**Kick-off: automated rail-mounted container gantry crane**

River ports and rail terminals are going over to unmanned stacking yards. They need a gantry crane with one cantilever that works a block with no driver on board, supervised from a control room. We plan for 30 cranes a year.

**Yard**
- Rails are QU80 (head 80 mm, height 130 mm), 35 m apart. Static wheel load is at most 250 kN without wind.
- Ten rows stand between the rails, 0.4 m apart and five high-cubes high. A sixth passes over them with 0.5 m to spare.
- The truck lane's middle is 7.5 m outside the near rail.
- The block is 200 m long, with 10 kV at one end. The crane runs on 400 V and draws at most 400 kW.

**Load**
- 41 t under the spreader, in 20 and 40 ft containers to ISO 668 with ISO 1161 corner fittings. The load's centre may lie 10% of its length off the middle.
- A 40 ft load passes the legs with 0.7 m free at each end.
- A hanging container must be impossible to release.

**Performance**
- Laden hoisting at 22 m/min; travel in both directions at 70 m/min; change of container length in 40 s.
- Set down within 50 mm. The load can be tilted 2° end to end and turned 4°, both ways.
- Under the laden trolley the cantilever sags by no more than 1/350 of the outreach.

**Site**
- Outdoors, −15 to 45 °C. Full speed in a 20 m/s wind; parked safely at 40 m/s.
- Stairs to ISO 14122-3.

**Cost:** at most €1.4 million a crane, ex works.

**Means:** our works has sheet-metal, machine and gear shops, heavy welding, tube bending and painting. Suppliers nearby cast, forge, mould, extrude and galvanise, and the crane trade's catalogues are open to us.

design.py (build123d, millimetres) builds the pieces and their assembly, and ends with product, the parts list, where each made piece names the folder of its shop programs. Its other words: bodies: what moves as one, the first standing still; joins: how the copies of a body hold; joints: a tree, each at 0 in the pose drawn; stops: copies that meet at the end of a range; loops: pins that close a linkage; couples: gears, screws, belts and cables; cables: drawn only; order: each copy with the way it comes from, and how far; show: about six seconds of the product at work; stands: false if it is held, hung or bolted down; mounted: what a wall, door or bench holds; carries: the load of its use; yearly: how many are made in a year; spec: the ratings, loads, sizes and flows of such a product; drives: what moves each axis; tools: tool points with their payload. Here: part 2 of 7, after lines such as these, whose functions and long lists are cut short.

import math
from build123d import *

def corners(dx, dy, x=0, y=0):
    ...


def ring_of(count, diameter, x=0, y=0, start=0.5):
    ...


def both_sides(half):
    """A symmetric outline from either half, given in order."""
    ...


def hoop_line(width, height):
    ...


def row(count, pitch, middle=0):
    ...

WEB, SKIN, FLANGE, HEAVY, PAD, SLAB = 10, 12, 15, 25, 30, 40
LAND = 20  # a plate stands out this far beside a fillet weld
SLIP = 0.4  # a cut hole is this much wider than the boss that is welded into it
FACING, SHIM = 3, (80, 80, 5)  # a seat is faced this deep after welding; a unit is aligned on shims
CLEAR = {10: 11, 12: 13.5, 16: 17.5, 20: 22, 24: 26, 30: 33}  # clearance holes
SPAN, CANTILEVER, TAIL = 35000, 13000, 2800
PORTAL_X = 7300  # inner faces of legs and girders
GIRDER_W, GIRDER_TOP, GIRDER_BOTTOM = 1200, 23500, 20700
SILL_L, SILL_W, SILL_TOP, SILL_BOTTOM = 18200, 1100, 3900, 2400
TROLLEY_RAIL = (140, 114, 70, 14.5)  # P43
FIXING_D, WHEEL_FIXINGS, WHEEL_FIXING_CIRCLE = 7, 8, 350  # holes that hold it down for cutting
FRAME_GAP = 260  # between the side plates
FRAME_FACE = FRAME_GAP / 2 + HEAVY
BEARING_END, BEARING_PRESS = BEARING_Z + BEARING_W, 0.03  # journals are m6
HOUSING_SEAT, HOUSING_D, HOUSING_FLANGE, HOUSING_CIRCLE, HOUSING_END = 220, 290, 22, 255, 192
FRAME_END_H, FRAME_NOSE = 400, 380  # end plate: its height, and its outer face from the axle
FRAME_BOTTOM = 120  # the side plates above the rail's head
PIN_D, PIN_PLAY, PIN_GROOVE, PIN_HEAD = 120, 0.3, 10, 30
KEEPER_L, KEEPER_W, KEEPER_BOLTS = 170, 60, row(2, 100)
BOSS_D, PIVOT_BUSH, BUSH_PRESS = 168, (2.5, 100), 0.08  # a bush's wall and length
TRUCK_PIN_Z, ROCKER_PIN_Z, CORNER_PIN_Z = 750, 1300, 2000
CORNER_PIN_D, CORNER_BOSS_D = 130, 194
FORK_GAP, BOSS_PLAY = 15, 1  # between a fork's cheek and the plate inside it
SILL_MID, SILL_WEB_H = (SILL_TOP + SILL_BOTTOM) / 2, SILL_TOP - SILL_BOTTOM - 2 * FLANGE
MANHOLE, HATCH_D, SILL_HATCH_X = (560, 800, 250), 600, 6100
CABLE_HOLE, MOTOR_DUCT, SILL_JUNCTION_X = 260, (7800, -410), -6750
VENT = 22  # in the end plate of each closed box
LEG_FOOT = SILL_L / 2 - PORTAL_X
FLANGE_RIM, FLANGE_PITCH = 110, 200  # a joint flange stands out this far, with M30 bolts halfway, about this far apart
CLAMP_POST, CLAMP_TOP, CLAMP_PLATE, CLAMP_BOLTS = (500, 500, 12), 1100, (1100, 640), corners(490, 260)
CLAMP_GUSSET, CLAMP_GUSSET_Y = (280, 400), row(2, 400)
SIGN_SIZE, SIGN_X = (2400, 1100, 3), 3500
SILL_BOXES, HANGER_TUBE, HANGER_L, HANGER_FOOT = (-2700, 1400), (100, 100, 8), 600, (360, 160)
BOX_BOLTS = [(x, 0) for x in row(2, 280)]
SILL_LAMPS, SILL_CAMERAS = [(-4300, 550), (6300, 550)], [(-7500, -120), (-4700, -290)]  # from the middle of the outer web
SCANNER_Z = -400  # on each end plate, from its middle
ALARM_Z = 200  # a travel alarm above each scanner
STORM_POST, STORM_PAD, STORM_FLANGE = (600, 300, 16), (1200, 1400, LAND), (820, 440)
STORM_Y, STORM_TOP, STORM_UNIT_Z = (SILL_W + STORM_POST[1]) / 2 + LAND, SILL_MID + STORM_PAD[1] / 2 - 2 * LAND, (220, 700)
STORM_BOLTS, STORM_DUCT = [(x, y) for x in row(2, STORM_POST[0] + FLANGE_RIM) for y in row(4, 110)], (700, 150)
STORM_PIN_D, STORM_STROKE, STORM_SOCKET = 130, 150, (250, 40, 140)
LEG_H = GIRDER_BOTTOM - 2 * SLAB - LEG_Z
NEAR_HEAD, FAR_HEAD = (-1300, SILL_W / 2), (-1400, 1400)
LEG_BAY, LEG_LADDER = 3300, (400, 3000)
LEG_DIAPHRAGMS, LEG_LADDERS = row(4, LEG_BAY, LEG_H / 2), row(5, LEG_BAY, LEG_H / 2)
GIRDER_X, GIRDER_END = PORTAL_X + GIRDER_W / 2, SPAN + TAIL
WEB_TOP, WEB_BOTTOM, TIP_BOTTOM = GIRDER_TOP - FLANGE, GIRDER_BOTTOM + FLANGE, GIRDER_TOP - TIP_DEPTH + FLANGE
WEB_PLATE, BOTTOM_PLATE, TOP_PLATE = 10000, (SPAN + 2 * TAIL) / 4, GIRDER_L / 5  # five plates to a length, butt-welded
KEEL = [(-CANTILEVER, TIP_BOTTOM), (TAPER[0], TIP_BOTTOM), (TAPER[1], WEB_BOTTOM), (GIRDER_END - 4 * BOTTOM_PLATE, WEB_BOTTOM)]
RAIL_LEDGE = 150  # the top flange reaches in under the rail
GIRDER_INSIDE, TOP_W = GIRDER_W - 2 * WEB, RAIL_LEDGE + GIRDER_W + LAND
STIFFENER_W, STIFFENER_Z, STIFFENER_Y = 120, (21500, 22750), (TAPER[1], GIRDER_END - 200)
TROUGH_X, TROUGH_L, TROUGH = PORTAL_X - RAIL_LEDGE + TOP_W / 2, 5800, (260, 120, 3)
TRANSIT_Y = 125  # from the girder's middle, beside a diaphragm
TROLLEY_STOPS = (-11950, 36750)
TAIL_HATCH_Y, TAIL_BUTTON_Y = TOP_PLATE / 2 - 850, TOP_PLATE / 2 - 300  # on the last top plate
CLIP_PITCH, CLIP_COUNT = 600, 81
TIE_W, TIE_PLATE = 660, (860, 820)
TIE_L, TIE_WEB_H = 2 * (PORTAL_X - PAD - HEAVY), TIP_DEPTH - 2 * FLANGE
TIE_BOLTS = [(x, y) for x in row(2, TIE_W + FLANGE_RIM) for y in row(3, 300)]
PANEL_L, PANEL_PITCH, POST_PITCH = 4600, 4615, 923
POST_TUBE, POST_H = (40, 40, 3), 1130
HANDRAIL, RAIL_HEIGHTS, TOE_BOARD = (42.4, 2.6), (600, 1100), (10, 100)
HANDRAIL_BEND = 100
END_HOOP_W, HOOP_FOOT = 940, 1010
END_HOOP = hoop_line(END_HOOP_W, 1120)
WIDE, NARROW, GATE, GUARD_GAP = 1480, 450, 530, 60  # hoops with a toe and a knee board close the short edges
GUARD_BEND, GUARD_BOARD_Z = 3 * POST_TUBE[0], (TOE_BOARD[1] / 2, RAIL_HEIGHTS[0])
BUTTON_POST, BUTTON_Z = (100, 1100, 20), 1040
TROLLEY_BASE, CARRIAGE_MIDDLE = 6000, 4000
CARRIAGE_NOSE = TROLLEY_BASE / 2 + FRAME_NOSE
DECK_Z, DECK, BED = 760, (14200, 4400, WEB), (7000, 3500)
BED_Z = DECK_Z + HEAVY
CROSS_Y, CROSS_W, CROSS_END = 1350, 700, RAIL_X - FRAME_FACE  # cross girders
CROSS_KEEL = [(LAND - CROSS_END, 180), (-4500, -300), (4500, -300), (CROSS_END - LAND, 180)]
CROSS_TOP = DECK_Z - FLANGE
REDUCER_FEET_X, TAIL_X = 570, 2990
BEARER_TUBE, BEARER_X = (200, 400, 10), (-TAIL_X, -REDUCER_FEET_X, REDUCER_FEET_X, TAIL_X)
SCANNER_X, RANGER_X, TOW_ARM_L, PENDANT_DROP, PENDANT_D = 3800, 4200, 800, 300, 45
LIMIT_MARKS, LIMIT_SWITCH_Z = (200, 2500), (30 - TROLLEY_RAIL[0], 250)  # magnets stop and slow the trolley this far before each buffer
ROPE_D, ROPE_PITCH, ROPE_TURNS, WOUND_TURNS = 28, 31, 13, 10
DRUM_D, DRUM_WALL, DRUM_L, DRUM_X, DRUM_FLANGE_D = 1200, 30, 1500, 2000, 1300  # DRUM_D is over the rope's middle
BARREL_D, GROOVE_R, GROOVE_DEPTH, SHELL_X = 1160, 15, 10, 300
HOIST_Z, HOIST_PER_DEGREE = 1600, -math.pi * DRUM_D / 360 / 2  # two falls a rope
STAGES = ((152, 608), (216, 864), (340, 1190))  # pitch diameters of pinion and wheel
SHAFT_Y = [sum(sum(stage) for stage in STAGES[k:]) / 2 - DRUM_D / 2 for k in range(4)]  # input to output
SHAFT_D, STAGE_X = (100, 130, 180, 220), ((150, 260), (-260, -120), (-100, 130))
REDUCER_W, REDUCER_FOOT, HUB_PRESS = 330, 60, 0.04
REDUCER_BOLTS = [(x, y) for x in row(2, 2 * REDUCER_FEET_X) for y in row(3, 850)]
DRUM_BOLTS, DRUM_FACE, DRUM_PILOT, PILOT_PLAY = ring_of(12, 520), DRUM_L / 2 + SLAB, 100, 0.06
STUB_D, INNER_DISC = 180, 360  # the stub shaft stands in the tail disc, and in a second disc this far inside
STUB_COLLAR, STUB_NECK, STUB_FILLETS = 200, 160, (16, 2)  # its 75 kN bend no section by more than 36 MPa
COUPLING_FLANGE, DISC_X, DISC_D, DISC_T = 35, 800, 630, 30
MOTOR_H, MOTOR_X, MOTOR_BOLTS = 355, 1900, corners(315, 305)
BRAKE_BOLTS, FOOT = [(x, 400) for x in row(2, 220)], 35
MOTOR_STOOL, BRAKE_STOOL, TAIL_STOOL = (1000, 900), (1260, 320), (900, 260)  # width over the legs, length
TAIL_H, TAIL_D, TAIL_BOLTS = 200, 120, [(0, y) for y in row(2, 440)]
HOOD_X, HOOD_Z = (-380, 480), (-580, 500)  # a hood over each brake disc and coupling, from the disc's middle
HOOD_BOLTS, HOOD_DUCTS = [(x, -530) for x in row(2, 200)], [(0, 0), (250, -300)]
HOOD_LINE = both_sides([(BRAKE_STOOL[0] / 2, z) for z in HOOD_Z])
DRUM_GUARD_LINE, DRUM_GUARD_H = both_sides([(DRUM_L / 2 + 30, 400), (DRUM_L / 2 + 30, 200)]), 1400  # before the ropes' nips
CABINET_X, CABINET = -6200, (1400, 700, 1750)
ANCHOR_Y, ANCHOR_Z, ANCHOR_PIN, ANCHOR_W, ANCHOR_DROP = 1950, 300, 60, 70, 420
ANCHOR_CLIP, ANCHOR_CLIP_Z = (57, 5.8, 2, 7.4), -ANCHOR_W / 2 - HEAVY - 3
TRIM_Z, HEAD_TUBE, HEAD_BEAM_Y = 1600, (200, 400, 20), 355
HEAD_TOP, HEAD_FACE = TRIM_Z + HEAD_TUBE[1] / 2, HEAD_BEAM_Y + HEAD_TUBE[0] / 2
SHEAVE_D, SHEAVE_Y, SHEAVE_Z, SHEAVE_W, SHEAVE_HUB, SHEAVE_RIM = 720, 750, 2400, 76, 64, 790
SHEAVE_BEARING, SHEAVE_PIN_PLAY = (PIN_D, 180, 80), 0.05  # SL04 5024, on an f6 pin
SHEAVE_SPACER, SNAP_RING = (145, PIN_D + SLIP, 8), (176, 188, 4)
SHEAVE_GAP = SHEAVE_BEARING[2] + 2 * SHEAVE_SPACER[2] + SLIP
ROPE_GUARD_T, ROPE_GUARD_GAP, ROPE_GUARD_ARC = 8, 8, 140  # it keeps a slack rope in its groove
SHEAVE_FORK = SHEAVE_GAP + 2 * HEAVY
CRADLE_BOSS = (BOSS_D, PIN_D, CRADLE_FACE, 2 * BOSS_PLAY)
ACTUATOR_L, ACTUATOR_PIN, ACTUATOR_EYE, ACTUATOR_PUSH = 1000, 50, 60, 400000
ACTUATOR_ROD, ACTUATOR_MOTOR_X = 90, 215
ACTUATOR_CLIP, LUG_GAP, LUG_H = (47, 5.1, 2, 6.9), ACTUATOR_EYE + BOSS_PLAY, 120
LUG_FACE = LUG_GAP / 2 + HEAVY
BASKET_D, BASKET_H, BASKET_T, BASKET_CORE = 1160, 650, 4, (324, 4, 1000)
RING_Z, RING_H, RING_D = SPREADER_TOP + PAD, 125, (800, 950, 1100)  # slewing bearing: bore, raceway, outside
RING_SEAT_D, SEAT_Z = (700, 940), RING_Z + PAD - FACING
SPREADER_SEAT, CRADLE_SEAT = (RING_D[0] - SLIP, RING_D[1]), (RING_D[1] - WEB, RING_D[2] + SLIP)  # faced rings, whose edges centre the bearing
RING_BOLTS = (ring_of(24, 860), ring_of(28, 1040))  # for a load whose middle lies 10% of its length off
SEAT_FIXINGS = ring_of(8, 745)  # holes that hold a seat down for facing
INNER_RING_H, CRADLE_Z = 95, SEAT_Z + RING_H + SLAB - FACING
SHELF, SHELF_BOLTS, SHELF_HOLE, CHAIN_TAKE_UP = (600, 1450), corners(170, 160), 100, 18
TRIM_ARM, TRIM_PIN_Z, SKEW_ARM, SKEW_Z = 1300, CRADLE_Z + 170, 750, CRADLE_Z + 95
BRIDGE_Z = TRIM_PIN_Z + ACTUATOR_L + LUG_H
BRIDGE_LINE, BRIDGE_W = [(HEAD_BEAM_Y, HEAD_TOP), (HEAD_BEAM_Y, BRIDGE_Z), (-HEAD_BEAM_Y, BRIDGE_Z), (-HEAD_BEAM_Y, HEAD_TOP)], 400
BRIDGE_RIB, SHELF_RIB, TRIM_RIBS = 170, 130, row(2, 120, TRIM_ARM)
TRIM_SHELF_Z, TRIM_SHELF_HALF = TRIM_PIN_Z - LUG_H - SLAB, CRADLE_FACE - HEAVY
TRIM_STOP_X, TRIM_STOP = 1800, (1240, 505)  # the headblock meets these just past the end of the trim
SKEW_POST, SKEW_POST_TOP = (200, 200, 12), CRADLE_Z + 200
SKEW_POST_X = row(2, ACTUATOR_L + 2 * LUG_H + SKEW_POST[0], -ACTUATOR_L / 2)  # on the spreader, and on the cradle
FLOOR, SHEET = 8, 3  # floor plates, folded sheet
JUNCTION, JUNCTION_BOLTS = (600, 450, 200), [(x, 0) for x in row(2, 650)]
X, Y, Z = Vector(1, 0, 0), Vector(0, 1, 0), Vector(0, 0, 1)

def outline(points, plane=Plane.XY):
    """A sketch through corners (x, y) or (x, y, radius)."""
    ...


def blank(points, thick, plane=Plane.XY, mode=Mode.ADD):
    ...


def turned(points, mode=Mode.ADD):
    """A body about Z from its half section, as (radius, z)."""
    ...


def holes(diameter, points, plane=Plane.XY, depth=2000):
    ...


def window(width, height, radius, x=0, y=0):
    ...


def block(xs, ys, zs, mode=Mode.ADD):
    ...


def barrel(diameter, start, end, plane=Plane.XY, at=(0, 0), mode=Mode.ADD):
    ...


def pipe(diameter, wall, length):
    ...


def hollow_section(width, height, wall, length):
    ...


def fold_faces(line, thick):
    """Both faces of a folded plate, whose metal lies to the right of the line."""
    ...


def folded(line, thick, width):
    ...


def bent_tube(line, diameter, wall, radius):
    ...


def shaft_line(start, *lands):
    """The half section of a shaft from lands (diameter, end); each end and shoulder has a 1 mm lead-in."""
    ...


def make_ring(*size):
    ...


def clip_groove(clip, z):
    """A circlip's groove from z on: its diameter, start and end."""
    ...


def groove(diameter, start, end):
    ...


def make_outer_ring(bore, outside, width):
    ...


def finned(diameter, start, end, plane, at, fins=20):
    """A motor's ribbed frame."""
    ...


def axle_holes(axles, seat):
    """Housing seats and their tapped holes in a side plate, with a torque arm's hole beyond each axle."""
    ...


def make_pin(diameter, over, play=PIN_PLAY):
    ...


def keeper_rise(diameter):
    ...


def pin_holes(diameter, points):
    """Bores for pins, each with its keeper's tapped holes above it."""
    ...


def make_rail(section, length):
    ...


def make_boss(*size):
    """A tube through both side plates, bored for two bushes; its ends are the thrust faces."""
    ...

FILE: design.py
def make_sill_web():
    with BuildPart() as web:
        Box(SILL_L, SILL_WEB_H, WEB)
        window(JUNCTION[0] - 80, JUNCTION[1] - 80, 40, SILL_JUNCTION_X)
        holes(10, [(SILL_JUNCTION_X + x, y) for x, y in JUNCTION_BOLTS])
        holes(HATCH_D, [(SILL_HATCH_X, 0)])
    return web.part


def make_sill_outer_web():
    with BuildPart() as web:
        Box(SILL_L, SILL_WEB_H, WEB)
        holes(16, SILL_LAMPS + SILL_CAMERAS)
    return web.part


def make_sill_diaphragm(thick=WEB):
    with BuildPart() as diaphragm:
        Box(SILL_W - 2 * WEB, SILL_WEB_H, thick)
        chamfer(diaphragm.edges().filter_by(Axis.Z), 30)  # the long seams pass the corners
        window(*MANHOLE)
    return diaphragm.part


def make_corner_diaphragm():
    return make_sill_diaphragm(HEAVY)


def make_sill_end():
    with BuildPart() as end:
        Box(SILL_W - 2 * WEB, SILL_WEB_H, WEB)
        holes(VENT, [(0, 60 - SILL_WEB_H / 2)])
        holes(16, [(0, SCANNER_Z), (0, ALARM_Z)])
    return end.part


def make_sill_cheek():
    with BuildPart() as cheek:
        blank(both_sides([(220, CORNER_PIN_Z - 170, 80), (750, SILL_BOTTOM - 60), (750, SILL_BOTTOM)]), SLAB)
        pin_holes(CORNER_PIN_D, [(0, CORNER_PIN_Z)])
    return cheek.part


def flange_bolts(width, depth):
    """Bolts round a leg's end of this size."""
    across, down = round(width / FLANGE_PITCH), round(depth / FLANGE_PITCH)
    return [(x, y) for x in row(across, width / across) for y in row(2, depth + FLANGE_RIM)] + [(x, y) for x in row(2, width + FLANGE_RIM) for y in row(down, depth / down)]


def make_joint_plate(width, depth, tapped):
    """A leg's flange, or the tapped pad that it is bolted to."""
    with BuildPart() as plate:
        Box(width + 2 * FLANGE_RIM, depth + 2 * FLANGE_RIM, SLAB)
        fillet(plate.edges().filter_by(Axis.Z), 60)
        window(width - 200, depth - 200, 200)
        holes(30 if tapped else CLEAR[30], flange_bolts(width, depth))
    return plate.part


def make_sill_pad():
    return make_joint_plate(LEG_FOOT, SILL_W, True)


def make_clamp_post():
    with BuildPart() as post:
        hollow_section(*CLAMP_POST, SILL_BOTTOM - CLAMP_TOP - PAD)
    return post.part


def make_clamp_flange():
    with BuildPart() as flange:
        Box(*CLAMP_PLATE, PAD)
        holes(CLEAR[24], [*CLAMP_BOLTS, (0, 0)])
    return flange.part


def make_clamp_gusset():
    reach, height = CLAMP_GUSSET
    with BuildPart() as gusset:
        blank([(0, 0), (reach, 0), (reach, 40), (40, height), (0, height)], HEAVY)
    return gusset.part


def make_rail_clamp():
    with BuildPart() as clamp:
        block(row(2, CLAMP_PLATE[0]), row(2, CLAMP_PLATE[1]), (330, CLAMP_TOP))  # springs and thruster
        chamfer(clamp.edges().filter_by(Axis.Y).group_by(Axis.Z)[0], 120)
        for side in (-1, 1):  # jaws, released
            blank([(side * y, z) for y, z in ((60, 95), (120, 95), (230, 330), (80, 330), (60, 160))], 300, Plane.YZ)
        holes(24, CLAMP_BOLTS, Plane.XY.offset(CLAMP_TOP), 40)
    return clamp.part


def make_storm_pad():
    with BuildPart() as pad:
        Box(*STORM_PAD)
        fillet(pad.edges().filter_by(Axis.Z), 100)
    return pad.part


def make_storm_post():
    with BuildPart() as post:
        hollow_section(*STORM_POST, STORM_TOP - STORM_UNIT_Z[1] - SLAB)
    return post.part


def make_storm_post_cap():
    with BuildPart() as cap:
        Box(*(size - STORM_POST[2] for size in STORM_POST[:2]), WEB)
        fillet(cap.edges().filter_by(Axis.Z), 24)
    return cap.part


def make_storm_flange():
    with BuildPart() as flange:
        Box(*STORM_FLANGE, SLAB)
        holes(CLEAR[24], [*STORM_BOLTS, (0, 0)])  # the last vents the post
    return flange.part


def make_storm_pin_housing():
    bottom, top = STORM_UNIT_Z
    with BuildPart() as housing:
        block(*(row(2, size) for size in STORM_FLANGE), (top - SLAB, top))
        blank(both_sides([(165, bottom), (300, top - SLAB)]), 300, Plane.XZ)
        finned(140, 150, 420, Plane.YZ, (0, (bottom + top) / 2), 12)
        barrel(STORM_PIN_D + SLIP, bottom, top - 60, mode=Mode.SUBTRACT)
        barrel(170 + SLIP, top - 100 - STORM_STROKE, top - 60, mode=Mode.SUBTRACT)  # room of the pin's collar
        holes(24, STORM_BOLTS, Plane.XY.offset(top), SLAB)
    return housing.part


def make_storm_pin():
    bottom, top = STORM_UNIT_Z
    with BuildPart() as pin:  # drawn raised
        barrel(STORM_PIN_D, bottom, top - 100)
        chamfer(pin.edges().sort_by(Axis.Z)[0], 15)
        barrel(170, top - 100, top - 60)
    return pin.part


def make_storm_socket():
    with BuildPart() as socket:
        pipe(*STORM_SOCKET)
    return socket.part


def make_hatch():
    with BuildPart() as hatch:  # drawn shut, as one piece with its frame
        barrel(HATCH_D + 100, 0, 20)
        barrel(HATCH_D + 60, 20, 30)
        barrel(HATCH_D, 0, 22, mode=Mode.SUBTRACT)
        with PolarLocations(HATCH_D / 2 + 20, 4, start_angle=45):  # hinges and dogs
            with Locations((0, 0, 28)):
                Box(50, 40, 16)
    return hatch.part


def make_rating_board():
    with BuildPart() as board:
        Box(*SIGN_SIZE)
        fillet(board.edges().filter_by(Axis.Z), 30)
    return board.part


def make_hanger():
    with BuildPart() as hanger:
        hollow_section(*HANGER_TUBE, HANGER_L)
    return hanger.part


def make_hanger_foot():
    with BuildPart() as foot:
        Box(*HANGER_FOOT, WEB)
        holes(CLEAR[10], BOX_BOLTS)
        holes(60, [(0, 0)])
    return foot.part


def make_hanging_box(width, depth, height):
    with BuildPart() as box:
        block(row(2, width), row(2, depth), (-height, 0))
        fillet(box.edges().filter_by(Axis.Y), 15)
        block(row(2, width - 50), (-depth / 2 - 15, 0), (25 - height, -25))  # door
        holes(10, BOX_BOLTS, depth=22)
    return box.part


def make_stop_button():
    with BuildPart() as station:
        block((-45, 45), (-45, 45), (0, 70))
        fillet(station.edges().filter_by(Axis.Z), 8)
        turned([(0, 70), (14, 70), (14, 88), (30, 88), (30, 98), (0, 106)])
        barrel(16, -WEB, 0)
    return station.part


def make_button_post():
    width, height, thick = BUTTON_POST
    with BuildPart() as post:
        blank(both_sides([(1.5 * width, 0), (1.5 * width, 30), (width / 2, 200), (width / 2, height, 15)]), thick)
        holes(16, [(0, BUTTON_Z)])
    return post.part


def make_floodlight():
    with BuildPart() as lamp:
        barrel(16, -WEB, 0)
        barrel(60, 0, 140)
        blank([(-120, 110), (40, 110), (130, 230), (110, 330), (-130, 190)], 380, Plane.YZ)
    return lamp.part


def make_laser_scanner():
    with BuildPart() as scanner:
        barrel(16, -WEB, 0)
        block((-80, 80), (-95, 95), (0, 110))
        barrel(140, -60, 60, Plane.XZ, (0, 130))  # window
    return scanner.part


def make_travel_alarm():
    with BuildPart() as alarm:
        barrel(16, -WEB, 0)
        barrel(130, 0, 80)  # sounder
        barrel(100, 80, 160)  # beacon
        fillet(alarm.edges().sort_by(Axis.Z)[-1], 30)
    return alarm.part


def make_distance_meter():
    with BuildPart() as meter:
        barrel(16, -WEB, 0)
        block((-45, 45), (-80, 80), (0, 130))
        barrel(60, 80, 130, Plane.ZX, (75, 0))  # lens hood
    return meter.part


def make_limit_switch():
    with BuildPart() as switch:
        block((-100, 0), (-50, 50), (FRAME_BOTTOM, LIMIT_SWITCH_Z[1]))
        block((-90, -20), (-50, 50), (LIMIT_SWITCH_Z[0], FRAME_BOTTOM))
    return switch.part


def make_limit_magnet():
    with BuildPart() as magnet:
        block((-100, 0), (-100, 100), (-40, 0))
    return magnet.part


def make_camera():
    with BuildPart() as camera:
        barrel(16, -WEB, 0)
        barrel(70, 0, 120)
        blank([(-150, 280), (-30, 350), (130, 90), (10, 20)], 170, Plane.YZ)
    return camera.part


# ---- Legs
def skin_length(lean):
    """A skin that leans this far touches both flanges with its edges."""
    return math.hypot(LEG_H, lean) - SKIN * abs(lean) / LEG_H


def leg_room(z):
    """From a leg's inner face to the inside of its outer skin."""
    return LEG_FOOT + (GIRDER_W - LEG_FOOT) * z / LEG_H - SKIN


def make_leg_skin(head, lean):
    half = skin_length(lean) / 2
    with BuildPart() as skin:
        blank([(-SILL_W / 2, -half), (SILL_W / 2, -half), (head[1], half), (head[0], half)], SKIN)
    return skin.part


def make_leg_face(edge):
    half = skin_length(abs(edge) - SILL_W / 2) / 2
    with BuildPart() as face:
        blank([(SKIN, -half), (leg_room(0), -half), (leg_room(LEG_H), half), (SKIN, half)], SKIN)
    return face.part


def make_near_leg_inner_skin():
    return make_leg_skin(NEAR_HEAD, 0)


def make_near_leg_outer_skin():
    return make_leg_skin(NEAR_HEAD, LEG_FOOT - GIRDER_W)


def make_near_leg_front():
    return make_leg_face(NEAR_HEAD[0])


def make_near_leg_back():
    return make_leg_face(NEAR_HEAD[1])


def make_far_leg_inner_skin():
    return make_leg_skin(FAR_HEAD, 0)


def make_far_leg_outer_skin():
    return make_leg_skin(FAR_HEAD, LEG_FOOT - GIRDER_W)


def make_far_leg_face():
    return make_leg_face(FAR_HEAD[1])


def make_leg_diaphragm(head, level):
    z = LEG_DIAPHRAGMS[level]
    sides = [side * (SILL_W / 2 - LAND - SKIN / 2) + (edge - side * SILL_W / 2) * (z - WEB / 2) / LEG_H for side, edge in zip((-1, 1), head)]
    with BuildPart() as diaphragm:
        block((SKIN, leg_room(z + WEB / 2)), sides, row(2, WEB))
        chamfer(diaphragm.edges().filter_by(Axis.Z), 30)
        window(*MANHOLE, leg_room(z) / 2, sum(sides) / 2)
    return diaphragm.part


def make_leg_ladder():
    width, length = LEG_LADDER
    with BuildPart() as ladder:
        for y in row(2, width):
            block((150, 200), row(2, 8, y), row(2, length))
            for z in row(2, length - 600):
                block((0, 150), row(2, 8, y), row(2, 50, z))
        for z in row(2, length - 600):  # wall plates
            block((0, 6), row(2, width + 80), row(2, 100, z))
        for z in row(10, 300):
            block((165, 185), row(2, width), row(2, 20, z))
    return ladder.part


def make_leg_foot_flange():
    return make_joint_plate(LEG_FOOT, SILL_W, False)


def make_near_head_flange():
    return make_joint_plate(GIRDER_W, NEAR_HEAD[1] - NEAR_HEAD[0], False)


def make_far_head_flange():
    return make_joint_plate(GIRDER_W, FAR_HEAD[1] - FAR_HEAD[0], False)


# ---- Girders and end ties
def make_near_girder_pad():
    return make_joint_plate(GIRDER_W, NEAR_HEAD[1] - NEAR_HEAD[0], True)


def make_far_girder_pad():
    return make_joint_plate(GIRDER_W, FAR_HEAD[1] - FAR_HEAD[0], True)


def make_girder_tip_web():
    splice = GIRDER_END - 4 * WEB_PLATE
    with BuildPart() as web:
        blank([*fold_faces(KEEL, FLANGE)[0][:-1], (splice, WEB_BOTTOM), (splice, WEB_TOP), (-CANTILEVER, WEB_TOP)], WEB)
    return web.part


def make_girder_web():
    with BuildPart() as web:  # without its camber
        block(row(2, WEB_PLATE), (WEB_BOTTOM, WEB_TOP), row(2, WEB))
    return web.part


def make_girder_tip_bottom():
    with BuildPart() as flange:
        folded(KEEL, FLANGE, GIRDER_W + 2 * LAND)
    return flange.part


def make_girder_bottom():
    with BuildPart() as flange:
        Box(GIRDER_W + 2 * LAND, BOTTOM_PLATE, FLANGE)
    return flange.part


def make_girder_leg_bottom():
    with BuildPart() as flange:
        Box(GIRDER_W + 2 * LAND, BOTTOM_PLATE, FLANGE)
        holes(MANHOLE[0], [(0, TAIL - BOTTOM_PLATE / 2)])  # into the leg
    return flange.part


def make_girder_top():
    with BuildPart() as flange:
        Box(TOP_W, TOP_PLATE, FLANGE)
    return flange.part


def make_girder_middle_top():
    with BuildPart() as flange:
        Box(TOP_W, TOP_PLATE, FLANGE)
        holes(CABLE_HOLE, [(0, TRANSIT_Y)])
    return flange.part


def make_girder_tail_top():
    with BuildPart() as flange:
        Box(TOP_W, TOP_PLATE, FLANGE)
        holes(HATCH_D, [(0, TAIL_HATCH_Y)])
        holes(VENT, [(0, TAIL_BUTTON_Y - 45)])  # the stop button's cable
    return flange.part


def make_cable_transit(lanes):
    with BuildPart() as transit:
        barrel(CABLE_HOLE + 0.6, -60, 0)
        barrel(CABLE_HOLE + 30, 0, WEB)
        for diameter, lane in lanes:
            holes(diameter, [(lane, 0)])
    return transit.part


def make_cable_trough():
    width, height, wall = TROUGH
    with BuildPart() as trough:
        blank(both_sides([(width / 2, 0), (width / 2, height), (width / 2 - wall, height), (width / 2 - wall, wall)]), TROUGH_L)
    return trough.part


def make_girder_diaphragm():
    with BuildPart() as diaphragm:
        block(row(2, GIRDER_INSIDE), (WEB_BOTTOM, WEB_TOP), row(2, WEB))
        chamfer(diaphragm.edges().filter_by(Axis.Z), 30)
        window(700, 1700, 250, 0, WEB_BOTTOM + 1200)
        with Locations(*[(x, z) for x in row(2, GIRDER_INSIDE) for z in STIFFENER_Z]):
            Box(2 * STIFFENER_W + 30, 4 * WEB, WEB, mode=Mode.SUBTRACT)
    return diaphragm.part


def make_girder_stiffener():
    with BuildPart() as stiffener:
        block(row(2, STIFFENER_W), STIFFENER_Y, row(2, WEB))
    return stiffener.part


def make_girder_tip_plate():
    with BuildPart() as plate:
        block(row(2, GIRDER_INSIDE), (TIP_BOTTOM, WEB_TOP), row(2, WEB))
    return plate.part


def make_girder_tail_plate():
    with BuildPart() as plate:
        block(row(2, GIRDER_INSIDE), (WEB_BOTTOM, WEB_TOP), row(2, WEB))
        holes(VENT, [(0, WEB_BOTTOM + 60)])
    return plate.part


def make_trolley_rail():
    """The rail with its weld-on clips."""
    foot = TROLLEY_RAIL[1] / 2
    with BuildPart() as clip:
        blank([(foot, 0), (foot + 75, 0), (foot + 75, 18), (foot + 55, 34), (foot - 10, 34), (foot - 18, 24), (foot - 18, 14), (foot, 14)], 120)
        blank(ring_of(6, 34, 0, foot + 28), 18, Plane.ZX.offset(43))
    with BuildPart() as rail:
        add(make_rail(TROLLEY_RAIL, TROLLEY_STOPS[1] - TROLLEY_STOPS[0]))
        with Locations(*[Rot(0, turn, 0) * Pos(0, 0, z) for turn in (0, 180) for z in row(CLIP_COUNT, CLIP_PITCH)]):
            add(clip.part)
    return rail.part


def make_tie_web():
    with BuildPart() as web:
        Box(TIE_L, TIE_WEB_H, WEB)
    return web.part


def make_tie_top():
    with BuildPart() as top:
        Box(2 * (PORTAL_X - RAIL_LEDGE - 5), TIE_W + 2 * LAND, FLANGE)
    return top.part


def make_tie_bottom():
    with BuildPart() as bottom:
        Box(TIE_L, TIE_W + 2 * LAND, FLANGE)
    return bottom.part


def make_tie_diaphragm():
    with BuildPart() as diaphragm:
        Box(TIE_W - 2 * WEB, TIE_WEB_H, WEB)
        chamfer(diaphragm.edges().filter_by(Axis.Z), 30)
    return diaphragm.part


def make_tie_flange():
    with BuildPart() as flange:
        Box(TIE_PLATE[0], TIE_WEB_H - WEB, HEAVY)
        holes(CLEAR[24], [*TIE_BOLTS, (0, 0)])
    return flange.part


def make_tie_pad():
    with BuildPart() as pad:
        Box(*TIE_PLATE, PAD)
        holes(24, TIE_BOLTS)
    return pad.part


# ---- Railings
def make_toe_board():
    with BuildPart() as board:
        Box(*TOE_BOARD, PANEL_L)
    return board.part


def make_railing_post():
    with BuildPart() as post:
        hollow_section(*POST_TUBE, POST_H)
    return post.part


def make_tube_plug():
    with BuildPart() as plug:
        barrel(HANDRAIL[0], 0, 4)
        barrel(HANDRAIL[0] - 2 * HANDRAIL[1] + 0.4, -15, 0)
        barrel(HANDRAIL[0] - 12, -15, 0, mode=Mode.SUBTRACT)
    return plug.part


def make_handrail():
    with BuildPart() as rail:
        pipe(*HANDRAIL, PANEL_L)
    return rail.part


def make_hoop_foot():
    with BuildPart() as foot:
        Box(*TOE_BOARD[::-1], HOOP_FOOT)
    return foot.part


def make_end_hoop():
    with BuildPart() as hoop:
        bent_tube(END_HOOP, *HANDRAIL, HANDRAIL_BEND)
    return hoop.part


def make_guard_hoop(width):
    side, _, wall = POST_TUBE
    with BuildPart() as hoop:  # of the posts' tube, so that the boards butt on flat faces; without its corner radii
        with BuildLine() as path:
            FilletPolyline(*hoop_line(width, RAIL_HEIGHTS[1]), radius=GUARD_BEND)
        with BuildSketch(Plane((-width / 2, 0, 0), x_dir=Z, z_dir=Y)) as section:
            Rectangle(side, side)
            Rectangle(side - 2 * wall, side - 2 * wall, mode=Mode.SUBTRACT)
        sweep(section.sketch, path.wire())
    return hoop.part


def make_guard_board(width, leg=POST_TUBE[0]):
    with BuildPart() as board:
        Box(*TOE_BOARD, width - leg)
    return board.part


def make_gate():
    """It hangs on the leg of the hoop before it."""
    hinge, tip, (low, high) = POST_TUBE[0] / 2 - GATE / 2 - GUARD_GAP, GATE / 2 + 25, RAIL_HEIGHTS
    with BuildPart() as gate:  # drawn shut, as one piece with its hinges
        for inset, mode in ((0, Mode.ADD), (25, Mode.SUBTRACT)):
            blank([(x, z, 60 - inset) for x, z in corners(tip - 15 - inset, (high - low) / 2 + 15 - inset, 15, (high + low) / 2)], 25, Plane.XZ, mode)
        for z in (low + 80, high - 160):
            block((hinge, 40 - tip), (-20, 20), (z - 35, z + 35))
    return gate.part


# ---- Trolley frame
def make_carriage_side():
    with BuildPart() as side:
        block(row(2, CARRIAGE_MIDDLE), (FRAME_BOTTOM, DECK_Z), row(2, HEAVY))
    return side.part


def make_carriage_cheek(seat=HOUSING_SEAT):
    nose, splice = CARRIAGE_NOSE + LAND, CARRIAGE_MIDDLE / 2
    with BuildPart() as cheek:
        blank([(splice, FRAME_BOTTOM), (nose, FRAME_BOTTOM), (nose, DECK_Z - 200), (nose - 100, DECK_Z), (splice, DECK_Z)], HEAVY)
        axle_holes([TROLLEY_BASE / 2], seat)
    return cheek.part


def make_carriage_top():
    with BuildPart() as top:
        Box(2 * (CARRIAGE_NOSE + LAND - 100), 2 * (FRAME_FACE + LAND), FLANGE)
    return top.part


def make_carriage_bottom():
    with BuildPart() as bottom:
        Box(TROLLEY_BASE - 2 * FRAME_NOSE, FRAME_GAP, FLANGE)
    return bottom.part


def make_cross_girder_web():
    with BuildPart() as web:
        blank(fold_faces(CROSS_KEEL, FLANGE)[0] + both_sides([(CROSS_END, CROSS_KEEL[0][1]), (CROSS_END, CROSS_TOP)]), WEB)
    return web.part


def make_cross_girder_bottom():
    with BuildPart() as bottom:
        folded(CROSS_KEEL, FLANGE, CROSS_W + 2 * LAND)
        holes(16, [(x, 0) for x in (-SCANNER_X, SCANNER_X, RANGER_X)], Plane.XZ)
    return bottom.part


def make_cross_girder_top():
    with BuildPart() as top:
        Box(2 * CROSS_END, CROSS_W + 2 * LAND, FLANGE)
    return top.part


def make_cross_girder_diaphragm():
    with BuildPart() as diaphragm:
        block(row(2, CROSS_W - 2 * WEB), (CROSS_KEEL[1][1], CROSS_TOP), row(2, WEB))
        chamfer(diaphragm.edges().filter_by(Axis.Z), 30)
    return diaphragm.part


def make_bearer():
    with BuildPart() as bearer:
        hollow_section(*BEARER_TUBE, 2 * CROSS_Y - CROSS_W)
    return bearer.part


def make_bearer_packing():
    with BuildPart() as packing:
        Box(BEARER_TUBE[0] - 60, 2 * (CROSS_Y - 2 * LAND) - CROSS_W, FLANGE)
        holes(CLEAR[24], [(0, y) for x, y in REDUCER_BOLTS if x > 0])  # room for the tips of the reducer's bolts
    return packing.part


def make_machinery_bed():
    with BuildPart() as bed:
        Box(*BED, HEAVY)
        for side in (-1, 1):
            window(DRUM_L, 1100, 100, side * DRUM_X, -400)  # for the ropes
        holes(24, [*REDUCER_BOLTS, (0, 0)])
    return bed.part


def cabinet_bolts(size, x=0, y=0):
    return [(x + side * (size[0] / 2 - 100), y + side * (size[1] / 2 + 30)) for side in (-1, 1)]


def make_trolley_deck():
    with BuildPart() as deck:
        Box(*DECK)
        window(BED[0] + 60, BED[1] + 60, 20)
        holes(10, cabinet_bolts(CABINET, CABINET_X))
        window(500, 600, 60, CABINET_X + CABINET[0] / 2 + 450)  # for the cables
    return deck.part


def stool_line(width, centre_height):
    """The inside of a folded stool under a unit with that centre height."""
    top = HOIST_Z - centre_height - SHIM[2] - HEAVY
    return [(HEAVY - width / 2, BED_Z), (HEAVY - width / 2, top), (width / 2 - HEAVY, top), (width / 2 - HEAVY, BED_Z)][::-1]


def make_stool(size, centre_height, bolts):
    with BuildPart() as stool:
        folded(stool_line(size[0], centre_height), HEAVY, size[1])
        holes(24, [(y, x) for x, y in bolts], Plane.XZ)
    return stool.part


def make_motor_stool():
    return make_stool(MOTOR_STOOL, MOTOR_H, MOTOR_BOLTS)


def make_brake_stool():
    with BuildPart() as stool:
        add(make_stool(BRAKE_STOOL, MOTOR_H, [(x, side * y) for x, y in BRAKE_BOLTS for side in (-1, 1)]))
        holes(10, [(HOIST_Z + z, x) for x, z in HOOD_BOLTS], Plane.YZ)
    return stool.part


def make_tail_stool():
    return make_stool(TAIL_STOOL, TAIL_H, TAIL_BOLTS)


def make_shim():
    with BuildPart() as shim:
        Box(*SHIM)
        holes(CLEAR[24], [(0, 0)])
    return shim.part


def make_brake_hood():
    with BuildPart() as hood:
        folded(HOOD_LINE, SHEET, HOOD_X[1] - HOOD_X[0])
        for diameter, points in ((CLEAR[10], HOOD_BOLTS), (VENT, HOOD_DUCTS)):
            holes(diameter, [(z, x - sum(HOOD_X) / 2) for x, z in points], Plane.YZ)
    return hood.part


def make_hood_end():
    with BuildPart() as end:  # its slot drops over the shaft
        blank(fold_faces(HOOD_LINE, SHEET)[1] + both_sides([(-65, HOOD_Z[0]), (-65, 70, 60)]), SHEET)
    return end.part


def make_drum_guard():
    with BuildPart() as guard:
        folded(DRUM_GUARD_LINE, SHEET, DRUM_GUARD_H)
    return guard.part


def make_anchor_lug():
    web = CROSS_Y + CROSS_W / 2 - ANCHOR_Y
    with BuildPart() as lug:
        blank([(web, -120), (90, -120, 60), (90, 80, 60), (web, 380)], HEAVY)
        holes(ANCHOR_PIN, [(0, 0)])
    return lug.part


# ---- Hoist. The bought units have their shafts along X.
def make_reducer_case(upper):
    """One half of the housing, parted at the shafts."""
    front, back, floor = SHAFT_Y[3] - 700, SHAFT_Y[0] + 260, BED_Z + SHIM[2] - HOIST_Z
    def shape(inset):
        if upper:
            return [(front + inset, 0), (back - inset, 0), (back - inset, 330 - inset, 80), (0, 700 - inset, 200), (front + inset, 700 - inset, 400)]
        return [(front + inset, 0), (front + inset, floor + inset), (back - inset, floor + inset), (back - inset, 0)]
    side = 1 if upper else -1
    with BuildPart() as case:
        blank(shape(0), 2 * REDUCER_W - 40, Plane.YZ)
        block(row(2, 2 * REDUCER_W + 60), (front - 60, back + 60), (0, side * 45))  # joint flange
        for y, d in zip(SHAFT_Y, SHAFT_D):
            barrel(1.5 * d + 120, -REDUCER_W - 50, REDUCER_W + 50, Plane.YZ, (y, 0))  # bearing bosses
        block((-1000, 1000), (-2000, 2000), (0, -side * 1000), Mode.SUBTRACT)
        if upper:
            block((-200, 200), (-800, -300), (690, 715))  # inspection cover
            barrel(60, 715, 800, at=(0, -550))  # breather
        else:
            block(row(2, 1240), (front, back), (floor, floor + REDUCER_FOOT))
            for y in SHAFT_Y:
                block(row(2, 2 * REDUCER_W + 80), (y - 20, y + 20), (floor, -60))  # ribs
            barrel(70, -back - 15, -back, Plane.XZ, (0, -450))  # sight glass
            holes(CLEAR[24], REDUCER_BOLTS)
        blank(shape(40), 2 * REDUCER_W - 100, Plane.YZ, Mode.SUBTRACT)
        for y, d in zip(SHAFT_Y, SHAFT_D):
            holes(d + 0.2, [(y, 0)], Plane.YZ)
    return case.part


def key_on(diameter, start, end, mode=Mode.ADD):
    """The key in a bought shaft's end, or its way in a hub."""
    block((start, end), row(2, round(diameter / 4)), (0, round(0.56 * diameter)), mode)


def make_reducer_shaft(k):
    """Shaft k with the wheel of one stage and the pinion of the next, as pitch cylinders."""
    reach = {0: DISC_X + 120, 3: DRUM_X - DRUM_FACE - 60}.get(k, REDUCER_W + 45)
    with BuildPart() as shaft:
        barrel(SHAFT_D[k], -reach, reach, Plane.YZ)
        barrel(SHAFT_D[k] + 20, 50.2 - REDUCER_W, REDUCER_W - 50.2, Plane.YZ)
        if k < 3:
            barrel(STAGES[k][0] - 0.2, *STAGE_X[k], Plane.YZ)
        if k > 0:
            barrel(STAGES[k - 1][1] - 0.2, *STAGE_X[k - 1], Plane.YZ)
        if k in (0, 3):
            for side in (-1, 1):
                key_on(SHAFT_D[k], side * (reach - 200), side * reach)
    return shaft.part


def make_drum_coupling():
    face = DRUM_X - DRUM_FACE
    with BuildPart() as coupling:
        barrel(600, face - COUPLING_FLANGE, face, Plane.YZ)
        barrel(440, face - 170, face - COUPLING_FLANGE, Plane.YZ)
        barrel(330, face - 330, face - 170, Plane.YZ)
        barrel(DRUM_PILOT - PILOT_PLAY, face, face + 15, Plane.YZ)
        barrel(SHAFT_D[3] - HUB_PRESS, 0, face - COUPLING_FLANGE, Plane.YZ, mode=Mode.SUBTRACT)
        key_on(SHAFT_D[3], 0, face - COUPLING_FLANGE, Mode.SUBTRACT)
        holes(CLEAR[24], DRUM_BOLTS, Plane.YZ)
    return coupling.part


def make_drum_barrel():
    with BuildPart() as drum:
        pipe(BARREL_D, DRUM_WALL, DRUM_L)
    return drum.part


def make_grooved_shell():
    # The lathe can't swing a drum, so its grooves are in weld-on shells
    floor, end = (DRUM_D - ROPE_D) / 2, (ROPE_TURNS + 2) * ROPE_PITCH / 2
    crest, first, clamp = floor + GROOVE_DEPTH, ROPE_PITCH / 2 - end, (ROPE_TURNS // 2 + 0.25) * ROPE_PITCH
    with BuildPart() as shell:
        pipe(2 * floor, floor - BARREL_D / 2, 2 * end)
        with BuildLine() as thread_line:
            Helix(ROPE_PITCH, -2 * first, floor, center=(0, 0, first))
        ridge = outline([(-r, first + z) for z, r in both_sides([(10, floor - 2), (1, crest)])], Plane.XZ)
        sweep(ridge, thread_line.wire().rotate(Axis.Z, 180), is_frenet=True)
        block((-90, 90), (floor - 4, crest + 45), (clamp - ROPE_PITCH / 2, end))  # rope clamp
        barrel(ROPE_D + 6, -90, 90, Plane.YZ, (DRUM_D / 2 - 2, clamp), Mode.SUBTRACT)
    return shell.part


def make_left_hand_shell():
    with BuildPart() as shell:
        add(make_grooved_shell())
        mirror(about=Plane.YZ, mode=Mode.REPLACE)
    return shell.part


def make_drum_drive_disc():
    with BuildPart() as disc:
        Cylinder(DRUM_FLANGE_D / 2, SLAB)
        holes(DRUM_PILOT, [(0, 0)])
        holes(24, DRUM_BOLTS)
    return disc.part


def make_stub_disc(diameter, thick):
    with BuildPart() as disc:
        Cylinder(diameter / 2, thick)
        holes(STUB_D + SLIP, [(0, 0)])
        holes(160, ring_of(4, 760))
    return disc.part


def make_drum_tail_disc():
    return make_stub_disc(DRUM_FLANGE_D, SLAB)


def make_drum_inner_disc():
    return make_stub_disc(BARREL_D - 2 * DRUM_WALL, HEAVY)


def stub_line():
    """From the tail disc's outer face: spigot, collar, neck, journal; the two shoulders that bend have fillets."""
    bearing, journal = TAIL_X - DRUM_X - DRUM_FACE, TAIL_D + BEARING_PRESS
    fillets = dict(zip(((STUB_NECK / 2, SLAB), (journal / 2, bearing - 80)), STUB_FILLETS))
    line = shaft_line(-INNER_DISC - HEAVY, (STUB_D, 0), (STUB_COLLAR, SLAB), (STUB_NECK, bearing - 80), (journal, bearing + 80))
    return [(*point, fillets[point]) if point in fillets else point for point in line]


def make_drum_stub_shaft():
    with BuildPart() as stub:
        turned(stub_line())
    return stub.part


def make_plummer_block():
    with BuildPart() as housing:
        block((-85, 85), (-270, 270), (-TAIL_H, FOOT - TAIL_H))
        blank(both_sides([(170, FOOT - TAIL_H), (170, 170, 160)]), 156, Plane.YZ)
        holes(160.2, [(0, 0)], Plane.YZ)
        barrel(215.2, -38.2, 38.2, Plane.YZ, mode=Mode.SUBTRACT)
        holes(CLEAR[24], TAIL_BOLTS)
        holes(10, [(y, 0) for y in row(2, 260)], Plane.YZ.offset(78), 22)
    return housing.part


def make_plummer_bearing():
    with BuildPart() as bearing:
        barrel(160, -80, 76, Plane.YZ)
        barrel(215, -38, 38, Plane.YZ)
        holes(TAIL_D, [(0, 0)], Plane.YZ)
        chamfer(bearing.edges().group_by(Axis.X)[0].sort_by(SortBy.RADIUS)[0], STUB_FILLETS[1] + 0.5)
    return bearing.part


def make_drum_encoder():
    with BuildPart() as encoder:  # without its coupling to the stub shaft's end
        barrel(300, 78, 88, Plane.YZ)
        barrel(170, 88, 330, Plane.YZ)
        barrel(130, 78, 84, Plane.YZ, mode=Mode.SUBTRACT)
        holes(CLEAR[10], [(y, 0) for y in row(2, 260)], Plane.YZ)
    return encoder.part


def make_hoist_motor():
    with BuildPart() as stator:
        finned(700, -500, 500, Plane.YZ, (0, 0), 32)
        barrel(640, -600, -500, Plane.YZ)  # end shield
        barrel(690, 500, 950, Plane.YZ)  # cowl of the separate fan
        barrel(120, 950, 1050, Plane.YZ)  # encoder
        block((-330, 130), (-220, 220), (280, 600))  # terminal box
        for side in (-1, 1):
            block((-400, 400), (side * 150, side * 365), (-MOTOR_H, FOOT - MOTOR_H))
            block((-270, 270), (side * 150, side * 240), (FOOT - MOTOR_H, -180))
        holes(CLEAR[24], MOTOR_BOLTS, Plane.XY.offset(-MOTOR_H), FOOT)
        barrel(110.2, -600, 620, Plane.YZ, mode=Mode.SUBTRACT)
        barrel(447, -330.2, 330.2, Plane.YZ, mode=Mode.SUBTRACT)  # stator bore
    return stator.part


def make_hoist_rotor():
    tip = DISC_X + 130 - MOTOR_X
    with BuildPart() as rotor:
        barrel(445, -330, 330, Plane.YZ)
        barrel(110, tip + 210, 600, Plane.YZ)
        barrel(SHAFT_D[0], tip, tip + 210, Plane.YZ)
        key_on(SHAFT_D[0], tip, tip + 200)
    return rotor.part


def make_brake_coupling():
    with BuildPart() as coupling:
        barrel(DISC_D, -DISC_T / 2, DISC_T / 2, Plane.YZ)
        barrel(180, -90, 340, Plane.YZ)
        barrel(300, 50, 200, Plane.YZ)
        holes(SHAFT_D[0] - HUB_PRESS, [(0, 0)], Plane.YZ)
        key_on(SHAFT_D[0], -90, 340, Mode.SUBTRACT)
    return coupling.part


def make_hoist_brake():
    with BuildPart() as brake:
        block((-150, 150), (190, 500), (-MOTOR_H, FOOT - MOTOR_H))
        for side in (-1, 1):
            block((side * 45, side * 85), (210, 320), (FOOT - MOTOR_H, 400))  # levers
            block((side * (DISC_T / 2 + 1), side * 45), (195, 305), (-110, 110))  # pads, lifted
        block((-85, 85), (210, 560), (400, 460))  # spring and linkage
        barrel(170, FOOT - MOTOR_H, 250, at=(0, 490))  # thruster
        barrel(40, 250, 400, at=(0, 490))
        holes(CLEAR[24], BRAKE_BOLTS, Plane.XY.offset(-MOTOR_H), FOOT)
    return brake.part


def make_load_pin():
    with BuildPart() as pin:
        barrel(ANCHOR_PIN + 0.07, -ANCHOR_W / 2 - HEAVY - 10, ANCHOR_W / 2 + HEAVY)
        barrel(ANCHOR_PIN + 20, ANCHOR_W / 2 + HEAVY, ANCHOR_W / 2 + HEAVY + 40)
        groove(*clip_groove(ANCHOR_CLIP, ANCHOR_CLIP_Z))
    return pin.part


def make_wedge_socket():
    with BuildPart() as socket:  # it swings on its pin into the rope's line, but is drawn plumb and fixed
        blank(both_sides([(35, -ANCHOR_DROP), (85, -170), (60, -90), (60, 60, 55)]), ANCHOR_W - BOSS_PLAY)
        holes(ANCHOR_PIN + 0.2, [(0, 0)])
    return socket.part


def make_tow_arm():
    with BuildPart() as arm:
        hollow_section(*HANGER_TUBE, TOW_ARM_L)
    return arm.part


def make_pendant_socket():
    with BuildPart() as socket:
        turned([(0, 0), (28, 0), (40, 120), (80, 140), (80, PENDANT_DROP), (12, PENDANT_DROP), (12, PENDANT_DROP + 22), (0, PENDANT_DROP + 22)])
    return socket.part

def make_cabinet(size):
    """A steel cabinet on its plinth, with doors toward -Y and its units on the back wall."""
    width, depth, height = size
    doors = row(round(width / 700), width / round(width / 700))
    with BuildPart() as cabinet:
        block(row(2, width), row(2, depth + 110), (0, WEB))
        block(row(2, width), row(2, depth), (WEB, height))
        block(row(2, width - 10), row(2, depth - 10), (100, height - 5), Mode.SUBTRACT)
        for x in doors:
            half = width / len(doors) / 2 - 15
            block((x - half, x + half), (-depth / 2 - 8, -depth / 2), (120, height - 20))
            block((x + half - 70, x + half - 45), (-depth / 2 - 25, -depth / 2), (height / 2 - 80, height / 2 + 80))  # handle
            block((x - 160, x + 160), (depth / 2 - 350, depth / 2), (height - 1100, height - 200))  # power unit
            block((x - half, x + half), (depth / 2 - 70, depth / 2), (300, 380))  # terminals
            for z in row(4, 50, 330):
                block((x - 150, x + 150), (-depth / 2 - 8, 5 - depth / 2), (z - 10, z + 10), Mode.SUBTRACT)  # vents
        with BuildSketch():
            with Locations(*cabinet_bolts(size)):
                SlotCenterToCenter(8, CLEAR[10] + 1, rotation=math.degrees(math.atan2(*cabinet_bolts(size)[1][::-1])))
        extrude(amount=WEB, mode=Mode.SUBTRACT)
    return cabinet.part


# ---- Headblock
def make_headblock_beam():
    with BuildPart() as beam:
        hollow_section(*HEAD_TUBE, 2 * DRUM_X - SHEAVE_FORK)
        holes(PIN_D, [(0, 0)], Plane.YZ)
        holes(16, [(keeper_rise(PIN_D), z) for z in KEEPER_BOLTS], Plane.YZ.offset(-HEAD_TUBE[0] / 2), HEAVY)
    return beam.part


def make_sheave_cheek():
    with BuildPart() as cheek:
        blank(both_sides([(HEAD_FACE + 60, TRIM_Z - 250, 60), (SHEAVE_Y + 260, SHEAVE_Z - 150, 100), (SHEAVE_Y + 180, SHEAVE_Z + 170, 100),
                          (SHEAVE_Y - 180, SHEAVE_Z + 170, 100), (250, HEAD_TOP + 250, 150)]), HEAVY)
        pin_holes(PIN_D, [(y, SHEAVE_Z) for y in row(2, 2 * SHEAVE_Y)])
    return cheek.part


def make_cheek_spacer():
    with BuildPart() as spacer:
        hollow_section(*HEAD_TUBE, SHEAVE_GAP)
    return spacer.part


def make_sheave():
    seat, floor, rim, side, hub = (SHEAVE_BEARING[1] - HUB_PRESS) / 2, SHEAVE_D / 2 - GROOVE_R, SHEAVE_RIM / 2, SHEAVE_W / 2, SHEAVE_HUB / 2
    half = [(seat, hub), (seat + 30, hub), (seat + 40, 8), (floor - 25, 8), (rim, side), (rim, side - 7), (floor + 8, 14), (floor, 6)]
    with BuildPart() as sheave:
        turned([(r, -z) for r, z in half] + half[::-1])
    return sheave.part


def make_sheave_outer_ring():
    with BuildPart() as ring:
        add(make_outer_ring(*SHEAVE_BEARING))
        for side in (-1, 1):
            groove(SNAP_RING[0], side * SHEAVE_HUB / 2, side * (SHEAVE_HUB / 2 + SNAP_RING[2] + 0.15))
    return ring.part


def make_snap_ring():
    bore, outside, thick = SNAP_RING
    with BuildPart() as ring:
        pipe(outside, (outside - bore) / 2, thick)
        block((0, outside), (-4, 4), row(2, thick), Mode.SUBTRACT)
    return ring.part


def make_sheave_spacer():
    return make_ring(*SHEAVE_SPACER)


def make_rope_guard():
    with BuildPart() as guard:
        with BuildSketch(Plane.XZ):
            with Locations((SHEAVE_RIM / 2 + ROPE_GUARD_GAP + ROPE_GUARD_T / 2, 0)):
                Rectangle(ROPE_GUARD_T, SHEAVE_GAP)
        revolve(axis=Axis.Z, revolution_arc=ROPE_GUARD_ARC)
    return guard.part


def make_sheave_pin():
    return make_pin(PIN_D, SHEAVE_FORK, SHEAVE_PIN_PLAY)


def make_trim_pin():
    return make_pin(PIN_D, 2 * HEAD_FACE)


def make_trim_bridge():
    with BuildPart() as bridge:
        folded(BRIDGE_LINE, HEAVY, BRIDGE_W)
    return bridge.part


def make_bridge_rib():
    with BuildPart() as rib:
        blank(both_sides([(HEAD_BEAM_Y + 65, HEAD_TOP), (HEAD_BEAM_Y + 65, BRIDGE_Z + HEAVY + BRIDGE_RIB, 150)]) + fold_faces(BRIDGE_LINE, HEAVY)[1][::-1], HEAVY)
    return rib.part


def make_cradle_blank():
    rim, post = RING_D[2] / 2 + LAND, LUG_H + SKEW_POST[0] + LAND
    with BuildPart() as plate:
        blank([(-rim, -rim, 400), (rim, -rim, 400), (rim, rim, 100), (post + 30, SKEW_ARM + 130, 30), (LUG_H - 50, SKEW_ARM + 130, 30), (-150, rim, 100), (-rim, rim, 350)], SLAB)
        holes(300, [(0, 0)])
        holes(CLEAR[24], [*RING_BOLTS[1], (SKEW_POST_X[1], SKEW_ARM)])  # the last drains the post
        holes(FIXING_D, SEAT_FIXINGS)
    return plate.part


def face_off(inside, outside, z):
    """A ring-shaped seat, cut into the face at z."""
    turned(corners((outside - inside) / 4, FACING, (outside + inside) / 4, z), Mode.SUBTRACT)


def make_cradle_plate():
    with BuildPart() as plate:
        add(make_cradle_blank())
        face_off(*CRADLE_SEAT, -SLAB / 2)
    return plate.part


def make_ring_seat_blank():
    with BuildPart() as seat:
        Cylinder(RING_SEAT_D[1] / 2, PAD)
        holes(RING_SEAT_D[0], [(0, 0)])
        holes(24, RING_BOLTS[0])
        holes(FIXING_D, SEAT_FIXINGS)
    return seat.part


def make_ring_seat():
    with BuildPart() as seat:
        add(make_ring_seat_blank())
        face_off(*SPREADER_SEAT, PAD / 2)
    return seat.part


def make_cradle_cheek():
    heel = -RING_D[2] / 2  # it stands over the outer ring on both sides of the pin
    with BuildPart() as cheek:
        blank([(heel, CRADLE_Z), (TRIM_ARM + 160, CRADLE_Z), (TRIM_ARM + 160, CRADLE_Z + 250, 60),
               (100, TRIM_Z + 150, 150), (-170, TRIM_Z + 150, 150), (heel, CRADLE_Z + 150)], HEAVY)
        holes(BOSS_D + SLIP, [(0, TRIM_Z)])
    return cheek.part


def make_cradle_boss():
    return make_boss(*CRADLE_BOSS)


def make_cradle_shelf():
    with BuildPart() as shelf:
        Box(280, 2 * TRIM_SHELF_HALF, SLAB)
    return shelf.part


def make_shelf_rib():
    with BuildPart() as rib:
        blank(both_sides([(100, -SHELF_RIB), (TRIM_SHELF_HALF - LAND, -30), (TRIM_SHELF_HALF - LAND, 0)]), HEAVY)
    return rib.part


def make_actuator_lug():
    with BuildPart() as lug:
        blank(both_sides([(75, -LUG_H), (60, 60, 50)]), HEAVY)
        holes(ACTUATOR_PIN, [(0, 0)])
    return lug.part


def actuator_pin_line():
    return shaft_line(-LUG_FACE - 10, (ACTUATOR_PIN + 14, -LUG_FACE), (ACTUATOR_PIN + 0.05, LUG_FACE + 10))


def make_actuator_pin():
    with BuildPart() as pin:
        turned(actuator_pin_line())
        groove(*clip_groove(ACTUATOR_CLIP, LUG_FACE + 0.2))
    return pin.part


def make_actuator():
    """Its rear eye is the origin, with the pin along Z; the rod leaves along Y."""
    along_rod = Plane.ZX
    with BuildPart() as case:
        blank(both_sides([(55, -55, 50), (55, 110)]), ACTUATOR_EYE)
        blank([(-92, 110), (330, 110), (330, 230), (-92, 230)], 225)  # gear case
        barrel(180, 230, ACTUATOR_L - 220, along_rod)
        finned(220, 230, 520, along_rod, (0, ACTUATOR_MOTOR_X), 12)
        barrel(210, 520, 640, along_rod, (0, ACTUATOR_MOTOR_X))  # brake and encoder
        barrel(ACTUATOR_ROD + 0.2, 300, ACTUATOR_L, along_rod, mode=Mode.SUBTRACT)
        holes(ACTUATOR_PIN + PIN_PLAY, [(0, 0)])
    return case.part


def make_actuator_rod():
    with BuildPart() as rod:
        blank(both_sides([(55, ACTUATOR_L - 100), (55, ACTUATOR_L + 55, 50)]), ACTUATOR_EYE)
        barrel(ACTUATOR_ROD, 400, ACTUATOR_L - 90, Plane.ZX)
        holes(ACTUATOR_PIN + PIN_PLAY, [(0, ACTUATOR_L)])
    return rod.part


def make_cradle_post():
    with BuildPart() as post:
        hollow_section(*SKEW_POST, SKEW_POST_TOP - CRADLE_Z)
    return post.part


def make_spreader_post():
    with BuildPart() as post:
        hollow_section(*SKEW_POST, SKEW_POST_TOP - RING_Z)
    return post.part


def make_trim_stop():
    width, height = TRIM_STOP
    with BuildPart() as stop:
        blank(both_sides([(SHELF[1] / 2, 0), (width / 2, height, 30)]), HEAVY)
        window(300, 200, 60, 0, 340)  # for the cables
    return stop.part


def make_basket_floor():
    with BuildPart() as floor:
        Cylinder(BASKET_D / 2 + LAND, BASKET_T)
        holes(140, [*ring_of(4, 760, start=0), (0, 0)])  # drains, and the cable's way
    return floor.part


def make_basket_shell():
    with BuildPart() as shell:
        pipe(BASKET_D, BASKET_T, BASKET_H)
    return shell.part


def make_basket_core():
    with BuildPart() as core:
        pipe(*BASKET_CORE)
    return core.part


def make_slewing_ring(outer):
    bore, race, outside = (d / 2 for d in RING_D)
    track = [(race, 10), (race, 32), (race + 18, RING_H / 2), (race, RING_H - 32), (race, INNER_RING_H)]
    with BuildPart() as ring:
        if outer:
            turned([(outside, 10), (outside, RING_H), (race + 0.2, RING_H), *((r + 0.2, z) for r, z in track[-2::-1])])
            holes(24, RING_BOLTS[1], Plane.XY.offset(RING_H), 45)
        else:
            turned([(bore, 0), (race, 0), *track[1:], (bore, INNER_RING_H)])
            holes(CLEAR[24], RING_BOLTS[0])
    return ring.part
